Moulding shops lose cycle time and damage parts when an operator opens the guard and lifts mouldings out by hand. They need a three-axis servo take-out robot that stands on the fixed platen of the injection moulding machine. It reaches into the open mould from above, draws the part off, turns it face down and sets it on a conveyor beside the machine. It works round the clock in a warm hall with some oil mist and dust, inside a fence with an interlocked gate.

It is a middle-priced machine, sold on short mould-open time and easy service. We expect to build 400 a year. The maker is an ordinary machinery builder with machining, sheet-metal, welding, coating and assembly shops, and can buy castings, mouldings, extrusions, electronics and motion components.

| Need | Target or limit |
|---|---|
| Travel: sideways out of the machine / along the mould's opening / vertical | 1,400 / 550 / 800 mm |
| Top speed, same order | 2 / 2 / 3 m/s |
| Payload with tool | 3 kg, centre of mass up to 100 mm from the tool face |
| Turning the part | 90° in 0.4 s |
| Motion time in the mould (600 mm down, 130 mm forward and back, up) | 2.5 s at most |
| Tool reach below the platen's top | at least 600 mm |
| Upright tool and part, carried sideways above the level of the platen's top | 240 mm tall |
| Height above the platen, any position | 1,700 mm at most |
| Mass | 220 kg at most |
| Platen | four M12 threads, 282 x 80 mm; mould-side edge 88 mm from the pattern's long centre line |
| Supply | 230 V single-phase, 1,700 W; air at 5 to 6 bar |
| Machine interface and stop | EUROMAP 67; stop category 1 |

The designer's answer:

**What the mould asks for**

Mould-open time is what the customer pays for, so the vertical axis comes first. Going 600 mm down in 0.7 s on a smooth sine profile peaks at 0.6 × π² / (2 × 0.7²) = 6 m/s². If arm, wrist and payload come to 10.9 kg, that takes 66 N on top of 107 N of weight. Forward and back at 0.3 s each brings the visit to 2.0 s.

Headroom decides the arm. A two-stage telescopic arm would save roughly 400 mm of height, but needs a second rail, more blocks and another belt, all hanging on the moving end. With 1,700 mm allowed, a single 1,178 mm arm fits, and its highest point, the belt's tension screw, comes to 1,524 mm. The pedestal puts the traverse beam's top 410 mm above the platen. The wrist pin then rises to 137 mm and sinks to 663 mm below the platen.

**Three axes, three belt layouts**

A ball screw can't do the long axis. At 2 m/s a 20 mm lead means 6,000 rpm, and a 17 mm core over 1.7 m whirls at about 1,100 rpm. I use 5 mm pitch toothed belts with aramid cords, and 30-tooth pulleys that move 150 mm a turn. Through 5:1 gearboxes, 2 m/s is 4,000 motor rpm and 3 m/s is 6,000.

The control box could stand on the frame, but then three motor cables and three encoder cables would flex through the long drag chain. It rides on the traverse carriage instead, so that chain holds only a power cable, a link cable and an air hose. The traverse motor rides there too, and two idlers loop a fixed belt over its pulley. The 750 W motor gives 2.39 × 5 × 0.9 / 0.0239 = 450 N. With an estimated 67 kg moving, that is 6.7 m/s², so 2 m/s takes 0.3 m at either end of the 1.4 m stroke.

Crosswise, the motor stays at the beam's root, which keeps its mass off the slide. Its belt loop returns through the hollow beam. The 400 W motor gives about 235 N for some 22 kg: 10.7 m/s², or 0.19 m to reach 2 m/s.

The vertical motor sits on the slide, and the arm carries rail and belt past it. It is also 400 W, with a spring brake of 1.5 N m that holds 1.5 × 5 / 0.0239 = 314 N, three times the weight. It acts through gearbox and belt, so a locking screw carries the arm whenever someone works beneath it or on that drive. With the arm at its top, 45 mm above home, this headless M10 goes eight turns into the slide's plate, 6 mm under the arm's lower stop; the arm's 107 N bend it with about 40 MPa. Otherwise it waits in the pedestal, beside the air regulator.

I tension the traverse belt to 950 N and the others to 480 N, and hold the drives to 900 N and 470 N, so that no span goes slack. The price is bearing load. At rest the traverse gearbox carries about 1.8 kN of its 2 kN, and the crosswise one 2 × 480 = 960 N of its 1 kN. The belts also run 8 to 13 mm outside the middle of the shafts, where such ratings usually hold, so even that may be too much. When a drive pulls on the shorter span, that span gains more than the longer one loses, so all three gearboxes can pass their ratings for a moment, most of all against a buffer. So these gearboxes fall short. Others must take their place, at a higher price, rated at the belt's line for up to 1.8 + 0.9 = 2.7 kN on the traverse and 0.96 + 0.47 = 1.43 kN on the other two, and for what a buffer adds. That share is still to be worked out, and so is whether their flanges and shafts fit these mounts and pulleys.

**Holding it all from a 340 mm foot**

With the carriage out and the payload on, I estimate the centre of mass 0.62 m beyond the foot's edge. 197 × 9.81 × 0.62 is 1,200 N m; over the 302 mm to the far bolts that is 4 kN on two M12. At the root of the overhang the pedestal's two 8 mm sides are 221 mm deep, and the stress is only about 9 MPa. A casting would need a pattern and buy nothing at 400 a year, so the pedestal is laser and plasma cut S235, welded, with the deck milled afterwards.

The traverse beam is a 150 × 100 × 6 steel tube. Two size-20 rails lie on welded pads, milled together with their shoulders once the beam has been straightened. The slide's overhang gives 160 N m and the crosswise beam about 50; across rails 108 mm apart that is 1 kN a block on average, against 17.8 kN.

Crosswise beam and arm are our own 6063 extrusions with thicker walls under the rails and a raised edge that locates them. 400 beams of 1,104 mm are 440 m of section a year, enough to carry a die. The 60 × 120 beam sags about 0.07 mm under 22 kg at 660 mm.

Plates and mounts are milled or routed from 6061. The traverse and vertical mounts and the crosswise beam's root each sit on two dowels, one in a reamed hole and one in a slot, so pieces from separate jigs still go together. Covers and trays are folded DC01, powder coated. Small bars are sawn and drilled.

**Turning the part**

The part has only two attitudes, so a fourth gearmotor, on the arm, would be wasted mass. A 32 mm air cylinder works a crank through a link. At 5 bar that is 346 N × 20 mm × 0.9 = 6.2 N m pulling the part face down, and 402 N × 20 mm × 0.9 = 7.2 N m pushing it upright again. A 3 kg load 116 mm from the pin needs 3.4 N m to hold, and about 2 more to swing in 0.4 s. Two jammed set screws fix 0°, and the clevis thread sets 90° at the cylinder's end. The valve has two coils, so the wrist keeps its side when the power goes.

**Ends, stops and the moulding machine**

Each linear axis has software limits, at least one proximity switch, and polyurethane buffers that meet solid stops. A buffer takes 17 J; the traverse has that at 0.7 m/s. At 2 m/s it has 134 J, so the buffers catch a run-on and not a full-speed crash. On every axis shock absorbers sized for full speed must replace them; their stroke, still to be worked out, may cost length.

A bought safety relay makes the stop. The drives brake at once; after 0.5 s safe torque off falls, and with it the contactor and the brake's supply. At full force the traverse needs 2 / (900 / 67) = 0.15 s; the vertical axis, braked more gently on its way down, needs 0.38 s. The relays for "mould area free" and "enable closing" draw their current only through the arm-up switch or a zone switch that is on from 700 mm of traverse, so no program can close the mould on the arm.

**Building and opening it**

The beam is bolted down from below, four of its eight screws through holes in the pedestal's belly. Then come rails, the carriage with its drive, the crosswise beam, the slide, and the arm lowered through its blocks. Chains, cables and covers follow. Tension screws sit at the near end of the traverse beam, under the crosswise beam's end cap and on top of the arm. The hood lifts off after three screws, and the fan leads have a spare turn so they can be unplugged afterwards, and the earth wire undone. Motors, gearboxes, guides, belts, chains, valves and drives are bought.

**Check against the brief**

Four things are not yet in the model below, and each holds up its release: the stronger gearboxes, the shock absorbers, the stored energy for a mains failure and a lower flag for the arm-up switch.

- Travel: met with the buffers, 1,400 / 550 / 800 mm, the guide blocks still on their rails; to be checked again with the shock absorbers, whose longer stroke may need longer rails.
- Speed: 2 m/s met by calculation on both horizontal axes, at 4,000 motor rpm, which is above the rated 3,000 but below the ceiling. 3 m/s is the vertical motor's 6,000 rpm ceiling, with no reserve; to be tested, and if it falls short, the new gearbox must be 4:1, which needs 4,800.
- Payload: met for drive, brake and wrist torque on the ramps above. A full-force stop on the way down is harder: (470 - 107) / 10.9 = 33 m/s² puts 3 × (33 + 9.8) × 0.116 = 15 N m on the upright wrist, which then gives way against its air; to be tested. So I set the drive's ramp for stops on the way down to 8 m/s²: 3 × (8 + 9.8) × 0.116 = 6.2 N m of its 7.2, in 3 / 8 = 0.38 s. If the mains fail, the need is missed: the spring brake alone makes (314 - 107) / 10.9 = 19 m/s² and 3 × (19 + 9.8) × 0.116 = 10 N m. Stored energy must then feed drives, brake and controls through that ramp; how much it takes, and where it sits, is still to be worked out.
- Turning in 0.4 s: to be tested; it depends on the throttles.
- Time in the mould: met by calculation, 2.0 s of 2.5 without gripping.
- Reach below the platen: met, 663 mm at the tool's centre for the 600 asked.
- Carrying sideways above the platen's level: met with the arm at its top, 2 × 137 = 274 mm against 240 for an upright part centred on the tool plate. The model's cycle crosses at home, with only 2 × 92 = 184 mm, so for tall parts it must first rise the last 45 mm. The arm-up switch acts from 20 mm below home, where such a part still hangs 48 mm too low; its flag must sit 50 mm lower on the arm. Every cycle must then rise to the top and wait there, or the mould can't close.
- Height: met, 1,524 mm of 1,700.
- Mass: met on estimate. A sum over the pieces comes to 194 kg of 220, and I specify that; what the missing devices add must stay within the 26 kg left, and the first machine gets weighed.
- Platen: met; the foot's holes match, and its front edge stays 5 mm inside the platen's.
- Supply: the motors' 1,550 W and the 108 W control supply come to 1,658 W before losses. The axes seldom work at rated load together; to be measured. Losses can pass the 42 W left, so the controller must cap what the drives draw together at 1,500 W, their losses included; 1,700 - 1,500 - 108 leaves 92 W for the control supply's own losses. The cap may slow moves of several axes together; the traverse motor alone gives 450 × 2 / 0.9 = 1,000 W at 2 m/s. Air: met at 5 bar.
- EUROMAP 67 and stop category 1: provided for in the circuit; to be tested on a machine. The machine cable with its 50-pole plug and the pendant are bought, and go in the box with the robot.
- Round the clock in a warm hall with oil mist and dust: not shown. The heat in the hood and the life of belts, guides and chains must be worked out for it, and the belts' maker asked about oil.
- Cost: not costed; pieces, bought units and hours must be summed before release to show a middle price.

I accept some weak spots. At full depth the payload alone bends the arm about 0.4 mm at 7 m/s², and the arm's own mass adds to that, so gripping needs a short settling time. Belts and rails run open, so dust means regular cleaning. Oily dust on 230 V drives can burn, so both fans blow in through filter mats, whose covers snap off from outside the hood; the cooling is to be tested with them. Until they are replaced, the heavily loaded gearboxes leave no room for overtightened belts; the bearing life of the stronger ones is to be tested.

design.py (build123d, millimetres) builds the pieces and their assembly, and ends with product, the parts list, where each made piece names the folder of its shop programs. Part 1 of 5:

FILE: design.py
import functools
import math

from build123d import *


# Three-axis servo take-out robot. x runs along the traverse beam, y along the crosswise beam, z = 0 is the platen.
X, Y, Z = Vector(1, 0, 0), Vector(0, 1, 0), Vector(0, 0, 1)
CUT = Mode.SUBTRACT


def grid(first, second):
    return [(u, v) for u in first for v in second]


def both(size, middle=0):
    return (middle - size, middle + size)


def row(start, pitch, count):
    return [start + pitch * k for k in range(count)]


def square(circle, u=0, v=0):
    """Four places on a bolt circle, at 45 degrees."""
    return grid(both(circle / 2 / math.sqrt(2), u), both(circle / 2 / math.sqrt(2), v))


# Metric screws: ISO 273 clearance holes, coarse pitches, counterbores for ISO 4762 heads
CLEAR = {3: 3.4, 4: 4.5, 5: 5.5, 6: 6.6, 8: 9, 10: 11, 12: 13.5}
PITCH = {3: 0.5, 4: 0.7, 5: 0.8, 6: 1, 8: 1.25, 10: 1.5}
SINK = {4: 8, 5: 9, 6: 11, 8: 15}
LEAD_IN = 0.3

TRAVERSE_RANGE, CROSS_RANGE, LIFT_RANGE, FLIP_RANGE = (0, 1400), (-470, 80), (-755, 45), (0, 90)

# Profile rail guides to ISO 12090: rail, its holes, and the block
RAIL_PITCH = 60
GUIDE_20 = dict(wide=20, high=17.5, waist=14.6, hole=6, head=9.5, sink=8.5, top=30, gap=4.6, block=44, long=77.5, steel=50.5, along=36, across=32, thread=5, deep=6)
GUIDE_15 = dict(wide=15, high=15, waist=11, hole=4.5, head=7.5, sink=5.3, top=28, gap=4.3, block=34, long=61.4, steel=39.4, along=26, across=26, thread=4, deep=5)
SHOULDER_W, SHOULDER_H = 3, 3  # the milled datum edge that each rail is pushed against

# End stops. Each moving plate carries a block with a buffer at either end, which meets a lug square on, some way past the stroke.
# A buffer gives 7 mm at 5 kN and takes 17 J: a drive's full force, or a run-on at 0.7 m/s (traverse), 1.2 m/s (crosswise) and 1.6 m/s (vertical).
BUFFER_D, BUFFER_H, BUFFER_SEAT, BUFFER_THREAD = 25, 20, 6, 12
BUFFER_BLOCK_L, BUFFER_BLOCK_H, BUFFER_AXIS, BUFFER_BLOCK_HOLES, BUFFER_BLOCK_SINK = 70, 30, 17, grid(both(10), (0,)), 11.5
BUFFER_REACH = BUFFER_BLOCK_L / 2 + BUFFER_H
OVERTRAVEL, TRAVERSE_OVERTRAVEL = 8, (10, 40)
STOP_W, STOP_BASE, STOP_BASE_T, STOP_NOSE, STOP_STEP, STOP_H = 40, (-16, 22), 18, (16, 47), 9, 35  # the lugs on crosswise beam and arm
STOP_HOLES = grid(both(8), both(12))
STOP_AXIS = (STOP_NOSE[1] - 12, STOP_STEP + BUFFER_D / 2)

# HTD 5M belts and their wheels
TOOTH_PITCH, TOOTH_DEEP, BELT_BACK, WIDE_BELT, NARROW_BELT = 5, 2, 1.5, 25, 15
PULLEY_TEETH, PULLEY_OD, PULLEY_FLANGE, PULLEY_RIM, GROOVE_W, GROOVE_DEEP = 30, 46.6, 51, 5, 3, 2.2
DEGREES_A_MM = 360 / (PULLEY_TEETH * TOOTH_PITCH)
IDLER_D, IDLER_L, IDLER_APART, IDLER_RECESS = 36, 27, 22.5, 1.5
BEARING_BORE, BEARING_OD, BEARING_W, BEARING_PRESS = 12, 28, 8, 0.015  # 6001-2RS C3 in an N7 seat, against a shoulder
MOUNT_T, MOUNT_OFF, PULLEY_GAP, SPACER_D = 16, 17, 2, 16
AXLE_SHORT, AXLE_THREAD, AXLE_WASHER_T = 0.5, 12, 1.6  # an axle ends short of its mount's back, so that its screw clamps the inner rings
PULLEY_AT = MOUNT_T + PULLEY_GAP
CLAMP_L, CLAMP_W, CLAMP_T = 32, 46, 5
CLAMP_SCREWS = grid(both(8), both(WIDE_BELT / 2 + 2.75))

# Servo motors and planetary gearboxes, to the usual 60 and 80 mm flanges
MOTOR_750 = dict(side=80, long=125, pilot=70, circle=90, screw=6, shaft=19, out=35, rotor=40, stack=60)
MOTOR_400 = dict(side=60, long=92, pilot=50, circle=70, screw=5, shaft=14, out=30, rotor=28, stack=45)
MOTOR_400_BRAKE = dict(MOTOR_400, long=122)
MOTOR_FLANGE, ENCODER_L, PILOT_PLAY, PILOT_DEEP, HUB_WAY = 8, 22, 0.04, 4, 40
GEARBOX_80 = dict(motor=MOTOR_750, long=90, pilot=60, circle=70, screw=6, shaft=20, out=40, collar=25, shoulder=4, key=6, key_l=28, keyway=3.5, centre=16, ratio=5)
GEARBOX_60 = dict(motor=MOTOR_400, long=72, pilot=40, circle=52, screw=5, shaft=14, out=35, collar=17, shoulder=5, key=5, key_l=25, keyway=3, centre=12, ratio=5)
HUB_L, HUB_SEAT, END_WASHER_T = 12, 5, 2.5

# Pedestal
BEAM_W, BEAM_H, BEAM_WALL, BEAM_R, BEAM_TOP = 150, 100, 6, 8, 410
HALF = BEAM_W / 2
FOOT_X, FOOT_T, FOOT_LIP = (75, 412), 12, 8
FOOT_HOLES = grid((110, 392), both(40))  # M12 into the platen
SIDE_T, SIDE_TOP = 8, 308
SIDE_OUTLINE = [(95, FOOT_T), (410, FOOT_T), (422, 87, 20), (1090, 276), (1090, SIDE_TOP), (60, SIDE_TOP)]
INSIDE = both(HALF - SIDE_T)
SOLE_X, SOLE_W, SOLE_T, DECK_X, DECK_T = (65, 1085), 120, 10, (64, 1088), 10
SKIM, DECK_SEAT_W = 2, 124  # deck and sole are milled flat after welding
DECK_TOP = BEAM_TOP - BEAM_H - SOLE_T
BEAM_BOLTS = grid((84, 480, 760, 1050), both(35))
WEB_T, WEB_X = 6, 135
BELLY_LINE, BELLY_SLOPE, BELLY_END, BOLT_WAY_D = (368, 86), 16, 990, 36

# Traverse beam, from the middle of its top face
BEAM_X, PAD_X, PAD_W, PAD_T, RAIL_Y = (-25, 1955), (0, 1910), 25, 5, 54
TRAVERSE_RAIL_X, TRAVERSE_RAIL_HOLES = (10, 1900), row(55, RAIL_PITCH, 31)
TRAVERSE_BUFFER_AT = (110, 96.5)  # under the carriage, behind the beam
BEAM_STOP_T, BEAM_STOP_W, BEAM_STOP_Z, BEAM_STOP_RELIEF = 20, 35, (-58, 31), 5  # welded on the beam's back, and cut back where the blocks pass
BEAM_STOPS = [TRAVERSE_BUFFER_AT[0] + end + side * (BUFFER_REACH + past + BEAM_STOP_T / 2) for end, past, side in zip(TRAVERSE_RANGE, TRAVERSE_OVERTRAVEL, (-1, 1))]
HOIST_X, HOIST_PAD, HOIST_HOLES = (430, 650), (25, 80, 6), both(28)  # for four M10 eye bolts round the centre of mass, with the carriage at home
CAP_T, CAP_L, CAP_PLAY, CAP_SCREW_IN = 2, 25, 1, 17
CAP_UNDER = 2 * CAP_PLAY  # a cap is screwed down on its beam's top, and has its play in height underneath
CAP_FACES = (BEAM_X[0] - 5, BEAM_X[1] + 5)
CAP_SCREWS = grid((CAP_FACES[0] + CAP_SCREW_IN, CAP_FACES[1] - CAP_SCREW_IN), both(45))
ANCHOR_X, ANCHOR_H, ANCHOR_TAIL, ANCHOR_SLOT, ANCHOR_TRAVEL, ANCHOR_THREAD = (90, 1885), 12, 48, 33, 10, 18
ANCHOR_SCREWS = grid((ANCHOR_X[0] - ANCHOR_SLOT, ANCHOR_X[1] + ANCHOR_SLOT + ANCHOR_TRAVEL / 2), both(15))  # the far anchor hangs on its screws by the ends of its slots
LUG_X, LUG_W, LUG_H = (20, 32), 30, 14
SWITCH_L, SWITCH_S, SWITCH_FOOT, SWITCH_HOLES = 32, 17, 10, grid((-8,), both(5.25))
SWITCH_X, SWITCH_Y, SWITCH_WAY, LEAD_HOLE = 150, 22.5, 30, 14  # under the carriage: the limit switch in front of the belt, the zone switch behind it
FLAG_L, FLAG_S, FLAG_HOLES, FLAG_SINK, TRAVERSE_FLAGS = 80, 15, both(25), 8, (152, 1588)  # home and end; 3 from their switch
ZONE_X, ZONE_HOLES = (857, 1607), row(887, 230, 4)  # holds the zone switch on from 700 mm of traverse, where the arm is outside the mould
TRAY_T, TRAY_X, TRAY_FLOOR, TRAY_W, TRAY_TOP, TRAY_LIP = 2, (600, 1840), -123, 155, -62, 18
TRAY_SCREWS, TRAY_SCREW_Z, TRAY_HOLE, TRAY_HOLE_D = row(640, 290, 5), -76, (740, 122), 66

# Supply box behind the pedestal
SUPPLY_X, SUPPLY_Z, SUPPLY_D, SUPPLY_T, SUPPLY_LIP = (295, 795), (76, 276), 96, 2, 20
SUPPLY_SCREWS = [(350, 135), (350, 235), (600, 235)]
SUPPLY_POSTS, SUPPLY_PANEL_Y = grid((325, 655), (104, 252)), HALF + 10
SUPPLY_LID_SCREWS = grid((SUPPLY_X[0] + 12, SUPPLY_X[1] - 12), (110, 242))
FILTER_AT, FILTER_SCREWS = (728, 148), grid((700, 756), (148,))
DIN_RAIL_X, DIN_RAIL_Z, DIN_RAIL, DIN_SINK = (355, 500), 178, (35, 7.5), 5.5  # TS 35 to EN 60715
BREAKER_X, TERMINALS_X, CONTACTOR_X, SAFETY_X, RELAY_BOARD_AT = 385, 418, 455, 488, (575, 178)
BOX_EARTHS, LID_EARTH, CABLE_EARTH = [(700, 110), (765, 200)], (755, 110), (690, 200)
INLETS, INLET_D, INLET_Y = (120, 176, 232), 20, HALF + 42  # mains, moulding machine, pendant
OUTLETS = grid(both(15, TRAY_HOLE[0]), TRAY_HOLE[1:])  # glands in the roof for the link cable and the power cable
REGULATOR_AT = (175, 215)
LOCK_AT, LOCK_PARK, LOCK_L = (56, -24), (110, 150), 50  # the locking screw: its thread in the slide plate, under the arm's lower stop lug, and its place in the pedestal
BOARD_T, BOARD_POST, BOARD_EDGE = 1.6, 12, 5
RELAY_BOARD, CONTROL_BOARD = (120, 110), (120, 120)
RELAY_PLUGS = dict(machine=(-26, 44), pendant=(-26, -44), link=(26, -44), safety=(34, 44), coil=(8, 44))
CONTROL_PLUGS = dict(supply=(38, -50), link=(-8, -50), drives=(38, 50), slide=(-4, 50), switches=(-51, -22), fans=(-38, 50), heat=(-38, -50))
SHEET_T, BRACKET_T = 4, 5  # panels, tapped M4; the drag chains' brackets, tapped M5

# Traverse carriage, from the top of its plate
PLATE_T = 15
PLATE_TOP = BEAM_TOP + PAD_T + GUIDE_20["top"] + PLATE_T
PLATE_X, PLATE_Y, TRAVERSE_BLOCKS = (-18, 383), (-79, 291), grid((72, 335), both(RAIL_Y))
TRAVERSE_AXIS, TONGUE_W, TRAVERSE_MOUNT_SCREW, TRAVERSE_MOUNT_DOWEL, TRAVERSE_EAR = (235, 45), 72, 58, 72, (80, 18)
BLOCK_SINK, AIR_SLOTS, AIR_SLOT_L, AIR_SLOT_W = 8, grid(row(154, 16, 8), (157.5,)), 135, 8  # too narrow for a finger
CHAIN_Y, CHAIN_NOTCH_X, CHAIN_NOTCH_W = 183, 300, 92
SHELF_SCREWS = grid((320, 368), both(58, CHAIN_Y))
ROOT_SCREWS, ROOT_DOWELS, KEY_WAY = grid((41, 65), (-25, 45, 110)), grid((53,), (5, 90)), 15
DOWEL_D, DOWEL_L, DOWEL_OUT, DOWEL_PRESS, DOWEL_PLAY = 6, 20, 8, 0.03, 0.02
DOWEL_SLOT_W, DOWEL_SLOT_TRAVEL = DOWEL_D + 0.05, 1  # of each pair, one dowel stands in a reamed hole and one in a slot
BRIDGE_W, BRIDGE_L, TUNNEL_W, BRIDGE_SCREW, BRIDGE_SINK = 100, 70, 62, (41, 22), 4
HOOD_T, HOOD_X, HOOD_Y, HOOD_Z, HOOD_R = 1.5, (-20, 387), (-45, 295), (-17, 345), 30
HOOD_NOTCH = (135, 245, 37)
VENT_COLUMNS, VENT_W, VENT_ROWS, VENT_H = row(156, 51.5, 3), 32, row(174, 10, 8), 5.5
WINDOW_X, WINDOW_H, CABLE_WAY = (21, 155), 134, (-2, 62)
BAFFLE_Y, BAFFLE_GAP, BAFFLE_FOOT, BAFFLE_SCREWS = (-42, -15), 4, 20, grid((105, 140), (-4,))  # shuts the window behind the hood's front
HOOD_TABS, HOOD_TAB_W, HOOD_TAB_L = (60, 260), 30, 12  # the hood's back rests on the plate by these
FAN_X, FAN_Z, FAN_S, FAN_T, FAN_HOLES = 108, (190, 278), 80, 25, grid(both(35.75), both(35.75))
FILTER_BASE_S, FILTER_BASE_T, FILTER_COVER_S, FILTER_COVER_H = 84, 3, 87, 14  # both fans blow in, each through a mat in a snap-on cover
GRILLE_RINGS, GRILLE_SLOT, GRILLE_SPOKE, GUARD_WIRE = (9, 16, 23, 30, 37), 4.5, 3, 1.6
ENTRY_X, ENTRY_Y, ENTRY_H, ENTRY_FOOT, ENTRY_SCREWS = (-2, 23), (-39, -27), 54, 4, grid((-8,), (-34, -20))  # grips the cables that leave the hood
ENTRY_WAYS = {-20: (5, 45), -6: (5, 28), 1.5: (6, 14), 8: (16, 12), 20: (17, 25)}  # for each lane of the crosswise chain
HOOD_BLOCK, HOOD_BLOCK_HOLES = (16, 40, 20), both(13)
HOOD_BLOCKS = [(HOOD_X[1] - HOOD_T - 8, 33, 0), (HOOD_X[0] + HOOD_T + 8, 33, 180), (HOOD_X[0] + HOOD_T + 8, 215, 180)]
PANEL_X, PANEL_Y, PANEL_H, PANEL_FOOT = (0, 376), 277, 320, 30
PANEL_SCREWS = grid((30, 140, 250, 346), (PANEL_Y - 19,))
DRIVE_X, DRIVE_Z, DRIVE_H, DRIVE_D, DRIVE_LUG = (290, 232, 180), 215, 160, 140, 86  # traverse, crosswise, vertical
CONTROL_BOARD_AT, SUPPLY_24_AT, RESISTOR_AT = (78, 235), (346, 215), (80, 110)
PANEL_EARTHS, HOOD_EARTH = [(175, 60), (50, 45), (148, 300)], (210, 70)

# Crosswise beam, from the middle of its rail face, level with the traverse beam's front
CROSS_W, CROSS_H, CROSS_Y, CROSS_FACE = 60, 120, (-904, 200), 85
CROSS_WALL, CROSS_DECK, CROSS_WEB, CROSS_LAND, CROSS_LAND_Z = 5, 8, 6, 10, 32
CROSS_RAIL_Z, CROSS_RAIL_Y = 47, (-805, 5)
CROSS_RAIL_HOLES = row(-790, RAIL_PITCH, 14)
RAIL_STOPS, RAIL_STOP_D, RAIL_STOP_H, RAIL_STOP_SEAT = grid((-815,), both(CROSS_RAIL_Z)), 18, 18, 9  # keep the blocks on their rails while the slide is off
LOOP_X, LOOP_Z, LOOP_Y = -13, -16, (-850, 250)
RETURN_WINDOW, RETURN_W, RETURN_INNER, RETURN_TONGUE, RETURN_SCREWS = (60, 83), 38, 31, 10, both(10)
RETURN_JACK_X, RETURN_JACK_THREAD, JACK_BAR = -23, 16, (25, 8, 116)  # two screws draw the return blocks toward a bar across the beam's end
RETURN_L, RETURN_FLANGE, RETURN_FLANGE_T = 20, 1.5, 8
CROSS_CAP_Y, CROSS_CAP_X, CROSS_CAP_R = (-920, -872), (-63, 18), 3
CROSS_CAP_SCREWS = grid((-45, -20), (-886,))
CROSS_FLAGS, CROSS_FLAG, CROSS_FLAG_HOLES, CROSS_SWITCH_Z = (-792, -90), (8, 15, 40), both(10), 12  # end and home; 3 from their switches
CROSS_TRAY_Y, CROSS_TRAY_FLOOR, CROSS_TRAY_W, CROSS_TRAY_TOP = (-868, -30), -88, 84, -22
CROSS_TRAY_SCREWS, CROSS_TRAY_SCREW_Z, CROSS_CHAIN_X = row(-830, 250, 4), -36, -102

# Crosswise carriage, from the front of its plate, level with the middle of the arm
SLIDE_T, SLIDE_Y, SLIDE_SINK, LIFT_SINK = 12, -192, 4.5, 5.2
SLIDE_BLOCKS = grid((-90, 56), both(CROSS_RAIL_Z))
COVER_T, COVER_X, COVER_Y, COVER_Z, COVER_KNEE, COVER_SLANT = 1.5, (-SLIDE_T, 137), (-133, -15), (-102, 204), 48, 25
COVER_ROOF = (70, -48)
SLIDE_OUTLINE = [(-105, -94, 4), (-65, -94, 4), (-46, -75, 8), (77, -75, 4), (77, 165, 4), (-20, 165, 6), (-20, COVER_Z[1] - COVER_T, 4), (-127, COVER_Z[1] - COVER_T, 4), (-127, COVER_KNEE)]
LIFT_RAIL_Y, LIFT_BLOCKS, LIFT_BELT_Y, LIFT_AXIS = 15, (-17, 101), -22, (-45, 104)
LIFT_MOUNT_Z, LIFT_MOUNT_SCREWS, LIFT_MOUNT_THREAD, LIFT_TONGUE = (58, 150), (64.5, 143.5), 15, 66
LIFT_EAR_T, LIFT_EAR_Z, LIFT_MOUNT_DOWELS = 10, (45, 163), (51.5, 156.5)
CROSS_CLAMP_Y, CROSS_CLAMP, CROSS_CLAMP_SCREWS = -25.5, (60, 35), grid(both(22.5), both(12))  # six teeth of each end of the belt
PAD_SCREWS = grid((-40,), both(7, LOOP_Z))  # a key reaches them past the arm
CROSS_SWITCHES, CROSS_LEAD_WAY = (-100, 0), (-50, CROSS_SWITCH_Z)  # end and home, on the plate's back
CROSS_BUFFER_AT, LIFT_BUFFER_Z = (-85, -CROSS_H / 2 - STOP_AXIS[1]), 90
VALVE_WEB, VALVE_Z, VALVE_SCREWS = -65, (-90, 145), grid((-90,), (-8, 100))
COVER_SCREWS, ROOF_SCREWS, ROOF_THREAD = grid((-25,), (-72, 130)), grid((-SLIDE_T / 2,), (-110, -75)), 8
DISPLAYS, DISPLAY_S = grid((-90, -48), (61,)), 24
MANIFOLD_AT, EJECTOR_AT, ARM_SWITCH_AT, JUNCTION_AT, VALVE_WAY, VALVE_WAY_D = (58, 20), (112, -35), (50, -45), (55, -72), (38, 115), 20
POST_Y, POST_Z, POST_TOP, POST_SCREWS = -119.5, (155, 199), 296, grid((-100,), (166, 188))
LEDGE_Z, LEDGE_X, LEDGE_Y, LEDGE_SCREWS, LEDGE_EARTH = 158.5, -182, (-175, -10), grid((-115, -83), (178,)), (-140, -55)
HOSE_WINDOW = (-48, 178)

# Arm, from the middle of its foot
ARM_X, ARM_Y, ARM_L, ARM_FOOT = 40, 60, 1178, 292
ARM_RAIL_WALL, ARM_SIDE_WALL, ARM_WALL = 8, 5, 4
LIFT_RAIL_Z, LIFT_RAIL_HOLES = (108, 1148), row(118, RAIL_PITCH, 18)
ARM_PLUGS, ARM_TOP_PLUG, PLUG_D = row(241, 95, 10), (6, 1062), 16
HOSE_HOLES, HOSE_Y, HOSE_HOLE_D = (100, 710), 2, 25
SEAT_Z, SEAT_T, SEAT_HOLES, SEAT_SINK = (94, 1159), 12.5, grid(both(7.5), (2,)), 7.5
TOP_PLATE_T, TOP_SCREWS, TOP_THREAD, JACK_X, JACK_THREAD = 4, grid((-16,), (-10, 20)), 10, -25.5, 16
ARM_FLAG_Z, ARM_CHAIN_Z, ARM_CHAIN_SCREWS = 155, 813, grid((-5,), both(11))
UNION_Z, UNION_SCREWS, UNIONS = 45, both(8), both(11)

# Wrist, from its pin
WRIST_AT, CRANK, LINK_L, PIN_D, BUSH_D, BUSH_L = (0, -20, -200), 20, 34, 8, 10, 8
CYLINDER_S, CYLINDER_L, CYLINDER_HOLES, CYLINDER_PORT = 47, 89, grid(both(16.25), both(16.25)), 8.2  # ISO 21287
ADAPTER_T, ADAPTER_PLUG, ADAPTER_SINK, ADAPTER_SCREW_Z, ADAPTER_THREAD = 12, 20, 5.5, 10, 12
ADAPTER_SCREWS = [(Y, -ARM_Y / 2), (-Y, ARM_Y / 2), (-X, ARM_X / 2)]
FORK_TOP = -WRIST_AT[2] - ADAPTER_T - CYLINDER_L
FORK_SLOT, FORK_ROOT, FORK_NOSE, FORK_HEAD, FORK_THREAD, ROD_WAY = 26.6, 7.5, 7.5, 20, 16, 25
CLEVIS_L, CLEVIS_S, ROD_THREAD, ROD_STUD, PIN_PLAY, PIN_FLOAT, PIN_GROOVE = 32, 16, 14, 30, 0.04, 0.3, (6, 0.9)
PIN_GRIP = CYLINDER_S + PIN_FLOAT
# The flip is set at both ends: 0 degrees by two jammed set screws in the fork, with stroke to spare
FLIP_STOPS, FLIP_STOP_L, SPARE_STROKE, STUD_BARE = grid(both(18.4), (26,)), 16, 5, 6
TOOL_S, TOOL_FACE, TOOL_T, TOOL_HOLES, LUG_R = 60, 16, 8, grid(both(22), both(22)), 9

# Drag chains: 25 x 57 and 18 x 38 inside
BIG_LINK, SMALL_LINK = dict(pitch=47, high=35, wide=72, bar=22, pin=12, swing=(-4, 36)), dict(pitch=43, high=26, wide=54, bar=18, pin=9, swing=(-4, 42))
LINK_SIDE, END_L, END_HOLE, END_APART, END_FLOOR, END_PROUD = 7, 45, 33, 13, 4, 0.5
RELIEF_T = 5.5  # cable clamps in the end brackets, with a hole for each cable at its lane
LANES = {"Traverse": {-18: 11, 0: 10, 18: 8}, "Cross": {-20: 8, -6: 8, 1.5: 3, 8: 6, 20: 8}, "Lift": {-15: 6, -7.5: 6, 0: 4, 7.5: 6, 15: 6}}
TRAVERSE_CHAIN_X, CROSS_CHAIN_Y, LIFT_CHAIN_AT = (1090, 385), (-560, SLIDE_Y + LEDGE_Y[0]), (101, 275)

# Where the links stand
BEAM = Pos(0, 0, BEAM_TOP)
CARRIAGE = Pos(0, 0, PLATE_TOP)
CROSS = CARRIAGE * Pos(CROSS_FACE, -HALF, CROSS_H / 2)
SLIDE = CROSS * Pos(GUIDE_15["top"] + SLIDE_T, SLIDE_Y, 0)
ARM_MIDDLE = GUIDE_20["top"] + ARM_X / 2
ARM = SLIDE * Pos(ARM_MIDDLE, 0, ARM_FOOT - SLIDE.position.Z)
WRIST = ARM * Pos(*WRIST_AT)


def stop_places(middle, stroke):
    """The middles of the two lugs, along their beam, for a buffer block that stands at middle and moves by stroke."""
    return [middle + end + side * (BUFFER_REACH + OVERTRAVEL + STOP_W / 2) for end, side in zip(sorted(stroke), (-1, 1))]


CROSS_STOPS = grid((GUIDE_15["top"] - BUFFER_AXIS - STOP_AXIS[0],), stop_places(SLIDE_Y + CROSS_BUFFER_AT[0], CROSS_RANGE))
LIFT_STOPS = grid((BUFFER_AXIS - ARM_MIDDLE + STOP_AXIS[0],), stop_places(SLIDE.position.Z + LIFT_BUFFER_Z - ARM_FOOT, [-end for end in LIFT_RANGE]))
LIFT_BUFFER_AT = (ARM_Y / 2 + STOP_AXIS[1], LIFT_BUFFER_Z)


# ---------------------------------------------------------------- features


def facing(at, way, x_way=None):
    """A place whose z points along way."""
    way = Vector(way)
    return Location(Plane(Vector(at), x_way or (Y if abs(way.X) > 0.9 else X), way))


def on(axis, level, spots):
    """Spots on the plane across an axis: (y, z) for X, (x, z) for Y, (x, y) for Z."""
    return [Vector(level, u, v) if abs(axis.X) else Vector(u, level, v) if abs(axis.Y) else Vector(u, v, level) for u, v in spots]


def block(xs, ys, zs, mode=Mode.ADD):
    with Locations((sum(xs) / 2, sum(ys) / 2, sum(zs) / 2)):
        Box(*(abs(high - low) for low, high in (xs, ys, zs)), mode=mode)


def rod(d, way, level, spots, length, mode=Mode.ADD):
    """Cylinders that start at that level and run along way."""
    with Locations(*[facing(at, way) for at in on(way, level, spots)]):
        Cylinder(d / 2, length, align=(Align.CENTER, Align.CENTER, Align.MIN), mode=mode)


def drill(d, way, level, spots, depth):
    rod(d, way, level, spots, depth, CUT)


def counterbore(size, way, level, spots, depth, sink):
    drill(CLEAR[size], way, level, spots, depth)
    drill(SINK[size], way, level, spots, sink)


def lead_in(d, way, level, spots):
    with Locations(*[facing(at, way) for at in on(way, level, spots)]):
        Cone(d / 2 + LEAD_IN, d / 2, LEAD_IN, align=(Align.CENTER, Align.CENTER, Align.MIN), mode=CUT)


def fit_hole(d, way, level, spots, depth):
    """A reamed or bored hole with its lead-in."""
    drill(d, way, level, spots, depth)
    lead_in(d, way, level, spots)


def blind_thread(size, way, level, spots, depth):
    """A thread of that depth; its core hole runs three pitches on and ends in the drill's point."""
    core, reach = size - PITCH[size], depth + 3 * PITCH[size]
    drill(size, way, level, spots, depth)
    drill(core, way, level, spots, reach)
    with Locations(*[facing(at + way * reach, way) for at in on(way, level, spots)]):
        Cone(core / 2, 0, 0.3 * core, align=(Align.CENTER, Align.CENTER, Align.MIN), mode=CUT)


def outline(corners):
    """A sketch through corners (u, v), or (u, v, radius) where they are rounded."""
    if sum(a[0] * b[1] - b[0] * a[1] for a, b in zip(corners, [*corners[1:], corners[0]])) < 0:
        corners = corners[::-1]
    with BuildSketch() as sketch:
        Polygon(*[corner[:2] for corner in corners], align=None)
        for corner in corners:
            if len(corner) > 2 and corner[2]:
                fillet(sketch.vertices().sort_by_distance(corner[:2])[0], corner[2])
    return sketch.sketch


def panel(us, vs, radius=0):
    return [(us[0], vs[0], radius), (us[1], vs[0], radius), (us[1], vs[1], radius), (us[0], vs[1], radius)]


def prism(axis, shape, span, mode=Mode.ADD):
    """Extrudes corners or a sketch along an axis, over span."""
    plane = Plane.YZ.offset(span[0]) if axis.X else Plane.XZ.offset(-span[0]) if axis.Y else Plane.XY.offset(span[0])
    extrude(plane * (outline(shape) if isinstance(shape, list) else shape), amount=span[1] - span[0], dir=axis, mode=mode)


def slots(spots, travel, width, angle=0):
    with BuildSketch() as sketch:
        with Locations(*spots):
            SlotCenterToCenter(travel, width, rotation=angle)
    return sketch.sketch


def folded(line, thick, radius=None):
    """The section of a bent sheet: its metal lies to the left of the line."""
    radius, ways = radius or thick, [(Vector(b) - Vector(a)).normalized() for a, b in zip(line, line[1:])]
    near, far = [], []
    for point, before, after in zip(line, [ways[0], *ways], [*ways, ways[-1]]):
        turn, out = before.cross(after).Z, Vector(point) + Z.cross(before + after) * (thick / (1 + before.dot(after)))
        near.append((*point, 0 if abs(turn) < 1e-6 else radius + thick * (turn > 0)))
        far.append((out.X, out.Y, 0 if abs(turn) < 1e-6 else radius + thick * (turn < 0)))
    return near + far[::-1]


def turned(profile, mode=Mode.ADD):
    """Revolves corners (radius, z) about z."""
    revolve(Plane.XZ * outline(profile), Axis.Z, mode=mode)


def sleeve(bore, outer, length, edge=0.3):
    """The section of a ring with its four edges broken."""
    a, b = bore / 2, outer / 2
    return [(a + edge, 0), (b - edge, 0), (b, edge), (b, length - edge), (b - edge, length), (a + edge, length), (a, length - edge), (a, edge)]


def folded_box(us, vs, depth, thick, radius, lip=0):
    """A pan folded up along z from its floor on z = 0; the walls along u close the corners."""
    bend, relief = radius + thick, radius + thick + 0.5
    line = [(us[0], depth), (us[0], 0), (us[1], 0), (us[1], depth)]
    prism(Y, folded([(us[0] + lip, depth), *line, (us[1] - lip, depth)] if lip else line, thick, radius), (vs[0] + relief, vs[1] - relief))
    prism(X, folded([(vs[0], depth), (vs[0], 0), (vs[1], 0), (vs[1], depth)], thick, radius), (us[0] + relief, us[1] - relief))
    for side in ((vs[0], vs[0] + thick), (vs[1] - thick, vs[1])):
        block(us, side, (relief, depth))
    for side in ((us[0], us[0] + thick), (us[1] - thick, us[1])):
        block(side, (vs[0] + thick + 0.5, vs[1] - thick - 0.5), (relief, depth - (bend + 0.5 if lip else 0)))


def tooth_places(length):
    count = 2 * int(length / TOOTH_PITCH / 2)
    return row((1 - count) / 2 * TOOTH_PITCH, TOOTH_PITCH, count)


def tooth_grooves(length, across, level):
    """Grooves along y for the belt's teeth, in a face that looks up at that level."""
    prism(Y, slots(grid(tooth_places(length), (level - GROOVE_DEEP + GROOVE_W / 2 + 1,)), 2, GROOVE_W, 90), across, CUT)


def shifted(spots, u, v):
    return [(a + u, b + v) for a, b in spots]


def board_holes(size):
    return grid(both(size[0] / 2 - BOARD_EDGE), both(size[1] / 2 - BOARD_EDGE))


def block_holes(guide, spots, lengthwise):
    """The screws of guide blocks at those spots; lengthwise: 0 or 1, the coordinate along the rail."""
    pitch = (guide["along"], guide["across"])[:: -1 if lengthwise else 1]
    return [hole for u, v in spots for hole in grid(both(pitch[0] / 2, u), both(pitch[1] / 2, v))]


def dowel_seats(way, level, spots, depth):
    """A reamed hole for the first dowel, and for the second a slot that points at it; both have a lead-in."""
    first, second = on(way, level, spots)
    mouth = Plane(second, second - first, way)
    fit_hole(DOWEL_D + DOWEL_PLAY, way, level, spots[:1], depth)
    extrude(mouth * slots([(0, 0)], DOWEL_SLOT_TRAVEL, DOWEL_SLOT_W), amount=depth, mode=CUT)
    extrude(mouth * slots([(0, 0)], DOWEL_SLOT_TRAVEL, DOWEL_SLOT_W + 2 * LEAD_IN), amount=LEAD_IN, taper=45, mode=CUT)


def gearbox_seat(gearbox, way, level, spot):
    """Pilot bore and sunk screws in a mount, from the pulley's side."""
    drill(HUB_WAY, way, level, [spot], MOUNT_T)
    fit_hole(gearbox["pilot"] + PILOT_PLAY, -way, level + MOUNT_T * sum(way), [spot], PILOT_DEEP if gearbox["pilot"] > HUB_WAY else MOUNT_T)
    counterbore(gearbox["screw"], way, level, square(gearbox["circle"], *spot), MOUNT_T, gearbox["screw"] + 0.5)


# ---------------------------------------------------------------- pedestal and traverse beam


def make_foot():
    with BuildPart() as foot:
        prism(Z, panel(FOOT_X, both(HALF + FOOT_LIP), 3), (0, FOOT_T))
        drill(CLEAR[12], Z, 0, FOOT_HOLES, FOOT_T)
    return foot.part


def make_front_side():
    with BuildPart() as side:
        prism(Y, SIDE_OUTLINE, (0, SIDE_T))
    return side.part


REGULATOR_SCREWS = grid(both(14, REGULATOR_AT[0]), (REGULATOR_AT[1] + 45,))


def make_rear_side():
    with BuildPart() as side:
        prism(Y, SIDE_OUTLINE, (0, SIDE_T))
        drill(6, Y, 0, SUPPLY_SCREWS, SIDE_T)
        drill(5, Y, 0, REGULATOR_SCREWS, SIDE_T)
        drill(10, Y, 0, [LOCK_PARK], SIDE_T)
    return side.part


def make_deck():
    with BuildPart() as deck:
        prism(Z, panel(DECK_X, INSIDE), (-DECK_T, SKIM))
        block(DECK_X, both(DECK_SEAT_W / 2), (0, SKIM), CUT)
        drill(CLEAR[10], -Z, 0, BEAM_BOLTS, DECK_T)
    return deck.part


def make_web():
    with BuildPart() as web:
        prism(X, panel(INSIDE, (0, DECK_TOP - DECK_T - FOOT_T)), (0, WEB_T))
    return web.part


def make_belly():
    slope = math.tan(math.radians(BELLY_SLOPE))
    x, z = BELLY_LINE
    with BuildPart() as belly:
        prism(Y, folded([(x, FOOT_T), (x, z), (BELLY_END, z + (BELLY_END - x) * slope)], WEB_T, 8), INSIDE)
        ways = [Vector(u, v, z + (u - x) * slope + WEB_T / 2) for u, v in BEAM_BOLTS if x < u < BELLY_END]  # for the key to the beam's bolts
        with Locations(*[facing(at, (-slope, 0, 1), Y) for at in ways]):
            Cylinder(BOLT_WAY_D / 2, 3 * WEB_T, mode=CUT)
    return belly.part


FLAG_SCREWS = [(x + along, -SWITCH_Y) for x in TRAVERSE_FLAGS for along in FLAG_HOLES] + grid(ZONE_HOLES, (SWITCH_Y,))


def make_traverse_beam():
    with BuildPart() as beam:
        prism(X, panel(both(HALF), (-BEAM_H, 0), BEAM_R), BEAM_X)
        prism(X, panel(both(HALF - BEAM_WALL), (BEAM_WALL - BEAM_H, -BEAM_WALL), BEAM_R - BEAM_WALL), BEAM_X, CUT)
        drill(5, -Z, 0, grid(TRAVERSE_RAIL_HOLES, both(RAIL_Y)), BEAM_WALL)
        drill(10, -Z, 0, grid(HOIST_X, HOIST_HOLES), BEAM_WALL)
        drill(6, -Z, 0, ANCHOR_SCREWS, BEAM_WALL)
        drill(4, -Z, 0, CAP_SCREWS + FLAG_SCREWS, BEAM_WALL)
        drill(CLEAR[10], Z, -BEAM_H, BEAM_BOLTS, BEAM_WALL)
        drill(5, -Y, HALF, grid(TRAY_SCREWS, (TRAY_SCREW_Z,)), BEAM_WALL)
    return beam.part


def make_sole():
    with BuildPart() as sole:
        block(SOLE_X, both(SOLE_W / 2), (0, SOLE_T))
        drill(10, Z, 0, BEAM_BOLTS, SOLE_T)
    return sole.part


def make_rail_pad():
    with BuildPart() as pad:
        block(PAD_X, both(PAD_W / 2), (0, PAD_T))
        block(PAD_X, (GUIDE_20["wide"] / 2, PAD_W / 2), (PAD_T, PAD_T + SHOULDER_H))
        drill(5, Z, 0, grid(TRAVERSE_RAIL_HOLES, (0,)), PAD_T)
    return pad.part


def make_hoist_pad():
    wide, long, thick = HOIST_PAD
    with BuildPart() as pad:
        block(both(wide / 2), both(long / 2), (0, thick))
        drill(10, Z, 0, grid((0,), HOIST_HOLES), thick)
    return pad.part


def make_beam_stop():
    with BuildPart() as stop:
        block(both(BEAM_STOP_T / 2), (0, BEAM_STOP_W), BEAM_STOP_Z)
        block(both(BEAM_STOP_T / 2), (0, BEAM_STOP_RELIEF), (-BEAM_R, BEAM_STOP_Z[1]), CUT)
    return stop.part


def make_zone_flag():
    with BuildPart() as flag:
        block(ZONE_X, both(FLAG_S / 2), (0, FLAG_S))
        counterbore(4, -Z, FLAG_S, grid(ZONE_HOLES, (0,)), FLAG_S, FLAG_SINK)
    return flag.part


def make_buffer_block():
    """Stands on z = 0, with a thread for a buffer in each end."""
    with BuildPart() as piece:
        block(both(BUFFER_BLOCK_L / 2), both(BUFFER_D / 2), (0, BUFFER_BLOCK_H))
        counterbore(8, -Z, BUFFER_BLOCK_H, BUFFER_BLOCK_HOLES, BUFFER_BLOCK_H, BUFFER_BLOCK_SINK)
        for way in (X, -X):
            blind_thread(5, way, -way.X * BUFFER_BLOCK_L / 2, [(0, BUFFER_AXIS)], BUFFER_THREAD)
    return piece.part


def make_stop_lug():
    """Stands on z = 0; its nose reaches along x into the way of a buffer, clear of the guide blocks."""
    with BuildPart() as lug:
        block(STOP_BASE, both(STOP_W / 2), (0, STOP_BASE_T))
        block(STOP_NOSE, both(STOP_W / 2), (STOP_STEP, STOP_H))
        drill(CLEAR[5], Z, 0, STOP_HOLES, STOP_BASE_T)
    return lug.part


def make_tension_lug():
    with BuildPart() as lug:
        block((0, LUG_X[1] - LUG_X[0]), both(LUG_W / 2), (0, LUG_H))
        drill(CLEAR[6], X, 0, [(0, ANCHOR_H / 2)], LUG_X[1] - LUG_X[0])
    return lug.part


def make_beam_cap():
    high = BEAM_H / 2 + CAP_T
    with BuildPart() as cap:
        folded_box(both(HALF + CAP_T + CAP_PLAY), (-high - CAP_UNDER, high), CAP_L, CAP_T, CAP_T)
        drill(CLEAR[4], -Y, high, [(y, CAP_SCREW_IN) for _, y in CAP_SCREWS[:2]], CAP_T)
    return cap.part


ANCHOR_SLOTS = [(-ANCHOR_SLOT, y) for _, y in ANCHOR_SCREWS[:2]]


def make_belt_anchor():
    with BuildPart() as anchor:
        prism(Z, panel((-ANCHOR_TAIL, CLAMP_L / 2), both(CLAMP_W / 2)), (0, ANCHOR_H))
        tooth_grooves(CLAMP_L, both(CLAMP_W / 2), ANCHOR_H)
        drill(5, Z, 0, CLAMP_SCREWS, ANCHOR_H)
        prism(Z, slots(ANCHOR_SLOTS, ANCHOR_TRAVEL, CLEAR[6]), (0, ANCHOR_H), CUT)
        blind_thread(6, X, -ANCHOR_TAIL, [(0, ANCHOR_H / 2)], ANCHOR_THREAD)
    return anchor.part


def make_clamp_plate():
    with BuildPart() as plate:
        prism(Z, panel(both(CLAMP_L / 2), both(CLAMP_W / 2), 2), (0, CLAMP_T))
        drill(CLEAR[5], Z, 0, CLAMP_SCREWS, CLAMP_T)
    return plate.part


TRAVERSE_END_SCREWS = grid((TRAVERSE_CHAIN_X[0] - END_HOLE,), both(END_APART, CHAIN_Y))


def make_traverse_tray():
    with BuildPart() as tray:
        prism(X, folded([(HALF, TRAY_TOP), (HALF, TRAY_FLOOR), (HALF + TRAY_W, TRAY_FLOOR), (HALF + TRAY_W, TRAY_FLOOR + TRAY_LIP)], TRAY_T), TRAY_X)
        drill(CLEAR[5], Y, HALF, grid(TRAY_SCREWS, (TRAY_SCREW_Z,)), TRAY_T)
        drill(CLEAR[5], Z, TRAY_FLOOR, TRAVERSE_END_SCREWS, TRAY_T)
        drill(TRAY_HOLE_D, Z, TRAY_FLOOR, [TRAY_HOLE], TRAY_T)
    return tray.part


SUPPLY_MIDDLE = (sum(SUPPLY_X) / 2, sum(SUPPLY_Z) / 2)
SUPPLY = facing((SUPPLY_MIDDLE[0], HALF, SUPPLY_MIDDLE[1]), Y, X)


def in_supply(spots):
    """Spots (x, z) of the product as they lie on the supply box's back wall."""
    return [(x - SUPPLY_MIDDLE[0], SUPPLY_MIDDLE[1] - z) for x, z in spots]


def make_supply_box():
    (left, top), (right, bottom) = in_supply(zip(SUPPLY_X, SUPPLY_Z[::-1]))
    with BuildPart() as box:
        folded_box((left, right), (top, bottom), SUPPLY_D, SUPPLY_T, SUPPLY_T, SUPPLY_LIP)
        drill(CLEAR[6], Z, 0, in_supply(SUPPLY_SCREWS), SUPPLY_T)
        drill(CLEAR[4], Z, 0, in_supply(FILTER_SCREWS), SUPPLY_T)
        drill(7.1, Z, 0, in_supply(SUPPLY_POSTS), SUPPLY_T)  # self-clinching standoffs M5
        drill(4, Z, 0, in_supply([*BOX_EARTHS, CABLE_EARTH]), SUPPLY_T)  # self-clinching studs M4
        drill(5.4, -Z, SUPPLY_D, in_supply(SUPPLY_LID_SCREWS), SUPPLY_T)  # self-clinching nuts M4
        drill(INLET_D + 0.5, X, left, [(SUPPLY_MIDDLE[1] - z, INLET_Y - HALF) for z in INLETS], SUPPLY_T)
        drill(INLET_D + 0.5, Y, top, shifted(OUTLETS, -SUPPLY_MIDDLE[0], -HALF), SUPPLY_T)
    return box.part


def make_supply_lid():
    (left, top), (right, bottom) = in_supply(zip(SUPPLY_X, SUPPLY_Z[::-1]))
    with BuildPart() as lid:
        prism(Z, panel((left, right), (top, bottom), 3), (0, SUPPLY_T))
        drill(CLEAR[4], Z, 0, in_supply(SUPPLY_LID_SCREWS), SUPPLY_T)
        drill(4, Z, 0, in_supply([LID_EARTH]), SUPPLY_T)  # self-clinching stud M4
    return lid.part


DIN_RAIL_SCREWS = grid((DIN_RAIL_X[0] + 8, DIN_RAIL_X[1] - 8), (DIN_RAIL_Z,))
RELAY_POSTS = shifted(board_holes(RELAY_BOARD), *RELAY_BOARD_AT)


def make_supply_panel():
    (left, bottom), (right, top) = in_supply([SUPPLY_POSTS[0], SUPPLY_POSTS[-1]])
    with BuildPart() as plate:
        prism(Z, panel((left - 8, right + 8), (top - 8, bottom + 8), 4), (0, SHEET_T))
        drill(CLEAR[5], Z, 0, in_supply(SUPPLY_POSTS), SHEET_T)
        drill(4, Z, 0, in_supply(DIN_RAIL_SCREWS), SHEET_T)
        drill(4.2, Z, 0, in_supply(RELAY_POSTS), SHEET_T)  # self-clinching standoffs M3
    return plate.part


def board(size):
    with BuildPart() as laminate:
        prism(Z, panel(both(size[0] / 2), both(size[1] / 2)), (0, BOARD_T))
        drill(3.2, Z, 0, board_holes(size), BOARD_T)
    return laminate.part


def make_relay_board():
    return board(RELAY_BOARD)


def make_control_board():
    return board(CONTROL_BOARD)


# ---------------------------------------------------------------- traverse carriage and control box

BRIDGE_AT = (CROSS_FACE + LOOP_X, LOOP_Y[1] - HALF)
BRIDGE_H = CROSS_H / 2 + LOOP_Z + (NARROW_BELT + PULLEY_RIM) / 2 + PULLEY_AT
BRIDGE_SCREWS = grid(both(BRIDGE_SCREW[0]), both(BRIDGE_SCREW[1]))
TRAVERSE_MOUNT_SCREWS = grid(both(TRAVERSE_MOUNT_SCREW, TRAVERSE_AXIS[0]), (MOUNT_OFF + MOUNT_T / 2,))
TRAVERSE_MOUNT_DOWELS = grid(both(TRAVERSE_MOUNT_DOWEL, TRAVERSE_AXIS[0]), (MOUNT_OFF + MOUNT_T / 2,))
HOOD_BLOCK_SCREWS = [(x, y + along) for x, y, _ in HOOD_BLOCKS for along in HOOD_BLOCK_HOLES]
TRAVERSE_SWITCH_SCREWS = [(SWITCH_X + side * along, side * SWITCH_Y + across) for side in (-1, 1) for along, across in SWITCH_HOLES]
TRAVERSE_SWITCH_WAYS = [(SWITCH_X - side * SWITCH_WAY, side * SWITCH_Y) for side in (-1, 1)]
TRAVERSE_BUFFER_SCREWS = shifted(BUFFER_BLOCK_HOLES, *TRAVERSE_BUFFER_AT)
TRAVERSE_LAND = BEAM_TOP + ANCHOR_H - PLATE_TOP
TRAVERSE_IDLERS = grid(both(IDLER_APART, TRAVERSE_AXIS[0]), (TRAVERSE_LAND + BELT_BACK + IDLER_D / 2,))


def make_carriage_plate():
    (left, right), (front, back), (near, far) = PLATE_X, PLATE_Y, both(CHAIN_NOTCH_W / 2, CHAIN_Y)
    with BuildPart() as plate:
        prism(Z, [(left, front, 6), (right, front, 6), (right, near, 6), (CHAIN_NOTCH_X, near, 10), (CHAIN_NOTCH_X, far, 10), (right, far, 6), (right, back, 6), (left, back, 6)], (-PLATE_T, 0))
        prism(Z, panel(both(TONGUE_W / 2 + 7, TRAVERSE_AXIS[0]), (-24, MOUNT_OFF + MOUNT_T + 6), 7), (-PLATE_T, 0), CUT)
        prism(Z, slots(AIR_SLOTS, AIR_SLOT_L - AIR_SLOT_W, AIR_SLOT_W, 90), (-PLATE_T, 0), CUT)  # cooling air for the traverse motor
        counterbore(5, -Z, 0, block_holes(GUIDE_20, TRAVERSE_BLOCKS, 0), PLATE_T, BLOCK_SINK)
        drill(8, -Z, 0, ROOT_SCREWS + TRAVERSE_MOUNT_SCREWS + TRAVERSE_BUFFER_SCREWS, PLATE_T)
        fit_hole(DOWEL_D - DOWEL_PRESS, -Z, 0, ROOT_DOWELS + TRAVERSE_MOUNT_DOWELS, PLATE_T)
        drill(6, -Z, 0, shifted(BRIDGE_SCREWS, *BRIDGE_AT), PLATE_T)
        fit_hole(LEAD_HOLE, -Z, 0, TRAVERSE_SWITCH_WAYS, PLATE_T)
        drill(5, -Z, 0, SHELF_SCREWS + PANEL_SCREWS + HOOD_BLOCK_SCREWS, PLATE_T)
        drill(4, -Z, 0, BAFFLE_SCREWS + ENTRY_SCREWS, PLATE_T)
        drill(3, -Z, 0, TRAVERSE_SWITCH_SCREWS, PLATE_T)
    return plate.part


def make_traverse_mount():
    """Stands on the carriage plate by two ears, under the gearbox's axis; its tongue carries the idlers."""
    (foot, ear), tongue, head, high = TRAVERSE_EAR, TONGUE_W / 2, 44, TRAVERSE_AXIS[1]
    half = [(tongue, TRAVERSE_IDLERS[0][1] - 14, 6), (tongue, 0, 6), (foot, 0), (foot, ear, 2), (head, ear, 6), (head, high + head, 12)]
    with BuildPart() as mount:
        prism(Y, half + [(-u, *rest) for u, *rest in half[::-1]], (0, MOUNT_T))
        gearbox_seat(GEARBOX_80, Y, 0, (0, high))
        fit_hole(BEARING_BORE, Y, 0, shifted(TRAVERSE_IDLERS, -TRAVERSE_AXIS[0], 0), MOUNT_T)
        drill(CLEAR[8], Z, 0, grid(both(TRAVERSE_MOUNT_SCREW), (MOUNT_T / 2,)), ear)
        dowel_seats(Z, 0, grid(both(TRAVERSE_MOUNT_DOWEL), (MOUNT_T / 2,)), ear)
    return mount.part


def roller(profile, length, recess):
    """An idler of that outer profile, with a seat for a ball bearing at each end."""
    seat, land, deep = (BEARING_OD - BEARING_PRESS) / 2, BEARING_OD / 2 - 1.5, recess + BEARING_W
    with BuildPart() as idler:
        turned([(seat + 0.5, 0), *profile, (seat + 0.5, length), (seat, length - 0.5), (seat, length - deep), (land, length - deep), (land, deep), (seat, deep), (seat, 0.5)])
    return idler.part


def make_idler():
    rim = IDLER_D / 2
    return roller([(rim - 0.5, 0), (rim, 0.5), (rim, IDLER_L - 0.5), (rim - 0.5, IDLER_L)], IDLER_L, IDLER_RECESS)


def make_return_idler():
    rim, flange = PULLEY_OD / 2 - TOOTH_DEEP, 24.5
    return roller([(flange, 0), (flange, RETURN_FLANGE), (rim, RETURN_FLANGE), (rim, RETURN_L - RETURN_FLANGE), (flange, RETURN_L - RETURN_FLANGE), (flange, RETURN_L)], RETURN_L, 0)


SPACER_L = MOUNT_OFF - IDLER_L / 2 + IDLER_RECESS
AXLE_GRIP = IDLER_L - 2 * IDLER_RECESS + SPACER_L + MOUNT_T
AXLE_L = AXLE_GRIP - AXLE_SHORT


def headed_pin(d, head, head_h, grip, groove, groove_w):
    """A pin along z from under its head, with a groove for a DIN 6799 clip."""
    end = grip + groove_w + 2
    with BuildPart() as pin:
        turned([(0, -head_h), (head / 2 - 0.3, -head_h), (head / 2, 0.3 - head_h), (head / 2, 0), (d / 2, 0), (d / 2, grip), (groove / 2, grip), (groove / 2, grip + groove_w),
                (d / 2, grip + groove_w), (d / 2, end - 0.6), (d / 2 - 0.6, end), (0, end)])
    return pin.part


def make_idler_axle():
    seat, head = BEARING_BORE / 2 - 0.01, SPACER_D / 2
    with BuildPart() as axle:
        turned([(0, -IDLER_RECESS), (head - 0.3, -IDLER_RECESS), (head, 0.3 - IDLER_RECESS), (head, 0), (seat, 0), (seat, AXLE_L - 0.6), (seat - 0.6, AXLE_L), (0, AXLE_L)])
        blind_thread(6, -Z, AXLE_L, [(0, 0)], AXLE_THREAD)
    return axle.part


def make_idler_spacer():
    with BuildPart() as spacer:
        turned(sleeve(BEARING_BORE + 0.2, SPACER_D, SPACER_L, 0.2))
    return spacer.part


def make_flag():
    with BuildPart() as flag:
        block(both(FLAG_L / 2), both(FLAG_S / 2), (0, FLAG_S))
        counterbore(4, -Z, FLAG_S, grid(FLAG_HOLES, (0,)), FLAG_S, FLAG_SINK)
    return flag.part


TRAVERSE_HEAD_SCREWS = grid((TRAVERSE_CHAIN_X[1] - END_HOLE,), both(END_APART, CHAIN_Y))


def make_chain_shelf():
    with BuildPart() as shelf:
        prism(Z, panel((SHELF_SCREWS[0][0] - 12, PLATE_X[1]), (SHELF_SCREWS[0][1] - 10, SHELF_SCREWS[1][1] + 10), 4), (-BRACKET_T, 0))
        drill(CLEAR[5], -Z, 0, SHELF_SCREWS, BRACKET_T)
        drill(5, -Z, 0, TRAVERSE_HEAD_SCREWS, BRACKET_T)
    return shelf.part

def make_drive_bridge():
    leg, roof = TUNNEL_W / 2, BRIDGE_H - MOUNT_T
    with BuildPart() as bridge:
        prism(Y, [(-BRIDGE_W / 2, 0), (-leg, 0), (-leg, roof, 3), (leg, roof, 3), (leg, 0), (BRIDGE_W / 2, 0), (BRIDGE_W / 2, BRIDGE_H), (-BRIDGE_W / 2, BRIDGE_H)], both(BRIDGE_L / 2))
        gearbox_seat(GEARBOX_60, Z, roof, (0, 0))
        counterbore(6, -Z, BRIDGE_H, BRIDGE_SCREWS, BRIDGE_H, BRIDGE_SINK)
    return bridge.part


DRIVE_SCREWS = grid(DRIVE_X, both(DRIVE_LUG, DRIVE_Z))
RESISTOR_SCREWS = grid(both(54, RESISTOR_AT[0]), RESISTOR_AT[1:])
SUPPLY_24_SCREWS = grid(SUPPLY_24_AT[:1], both(38, SUPPLY_24_AT[1]))
CONTROL_POSTS = shifted(board_holes(CONTROL_BOARD), *CONTROL_BOARD_AT)


def make_drive_panel():
    back, (left, right) = PANEL_Y + SHEET_T, PANEL_X
    with BuildPart() as plate:
        prism(X, folded([(back - PANEL_FOOT, 0), (back, 0), (back, PANEL_H)], SHEET_T), (left + 10, right - 10))
        prism(Z, folded([(left, back - PANEL_FOOT), (left, back), (right, back), (right, back - PANEL_FOOT)][::-1], SHEET_T), (12, PANEL_H))
        drill(CLEAR[5], Z, 0, PANEL_SCREWS, SHEET_T)
        drill(4, Y, PANEL_Y, DRIVE_SCREWS + RESISTOR_SCREWS, SHEET_T)
        drill(4, Y, PANEL_Y, PANEL_EARTHS, SHEET_T)  # self-clinching studs M4
        drill(CLEAR[3], Y, PANEL_Y, SUPPLY_24_SCREWS, SHEET_T)
        drill(4.2, Y, PANEL_Y, CONTROL_POSTS, SHEET_T)  # self-clinching standoffs M3
    return plate.part


def make_hood_block():
    thick, long, high = HOOD_BLOCK
    with BuildPart() as piece:
        block(both(thick / 2), both(long / 2), (0, high))
        drill(CLEAR[5], Z, 0, grid((0,), HOOD_BLOCK_HOLES), high)
        drill(4, X, -thick / 2, [(0, high / 2)], thick)
    return piece.part


def make_hood():
    (left, right), (low, high) = HOOD_X, HOOD_Z
    with BuildPart() as hood:
        prism(Y, folded([(right, low), (right, high), (left, high), (left, low)], HOOD_T, HOOD_R - HOOD_T), HOOD_Y)
        block((right - HOOD_T, right), HOOD_NOTCH[:2], (low, HOOD_NOTCH[2]), CUT)
        prism(X, slots(grid(VENT_COLUMNS, VENT_ROWS), VENT_W - VENT_H, VENT_H), (right - HOOD_T, right), CUT)
        for x, y, turn in HOOD_BLOCKS:
            drill(CLEAR[4], -X if turn else X, x, [(y, HOOD_BLOCK[2] / 2)], HOOD_BLOCK[0])
    return hood.part


def hood_wall(bottom):
    """The outline inside the hood, down to the corners of its lower edge."""
    left, right, high = HOOD_X[0] + HOOD_T, HOOD_X[1] - HOOD_T, HOOD_Z[1] - HOOD_T
    return [(right, bottom[-1][1]), (right, high, HOOD_R - HOOD_T), (left, high, HOOD_R - HOOD_T), (left, bottom[0][1]), *bottom[1:-1]]


FAN_SCREWS = [hole for z in FAN_Z for hole in shifted(FAN_HOLES, FAN_X, z)]
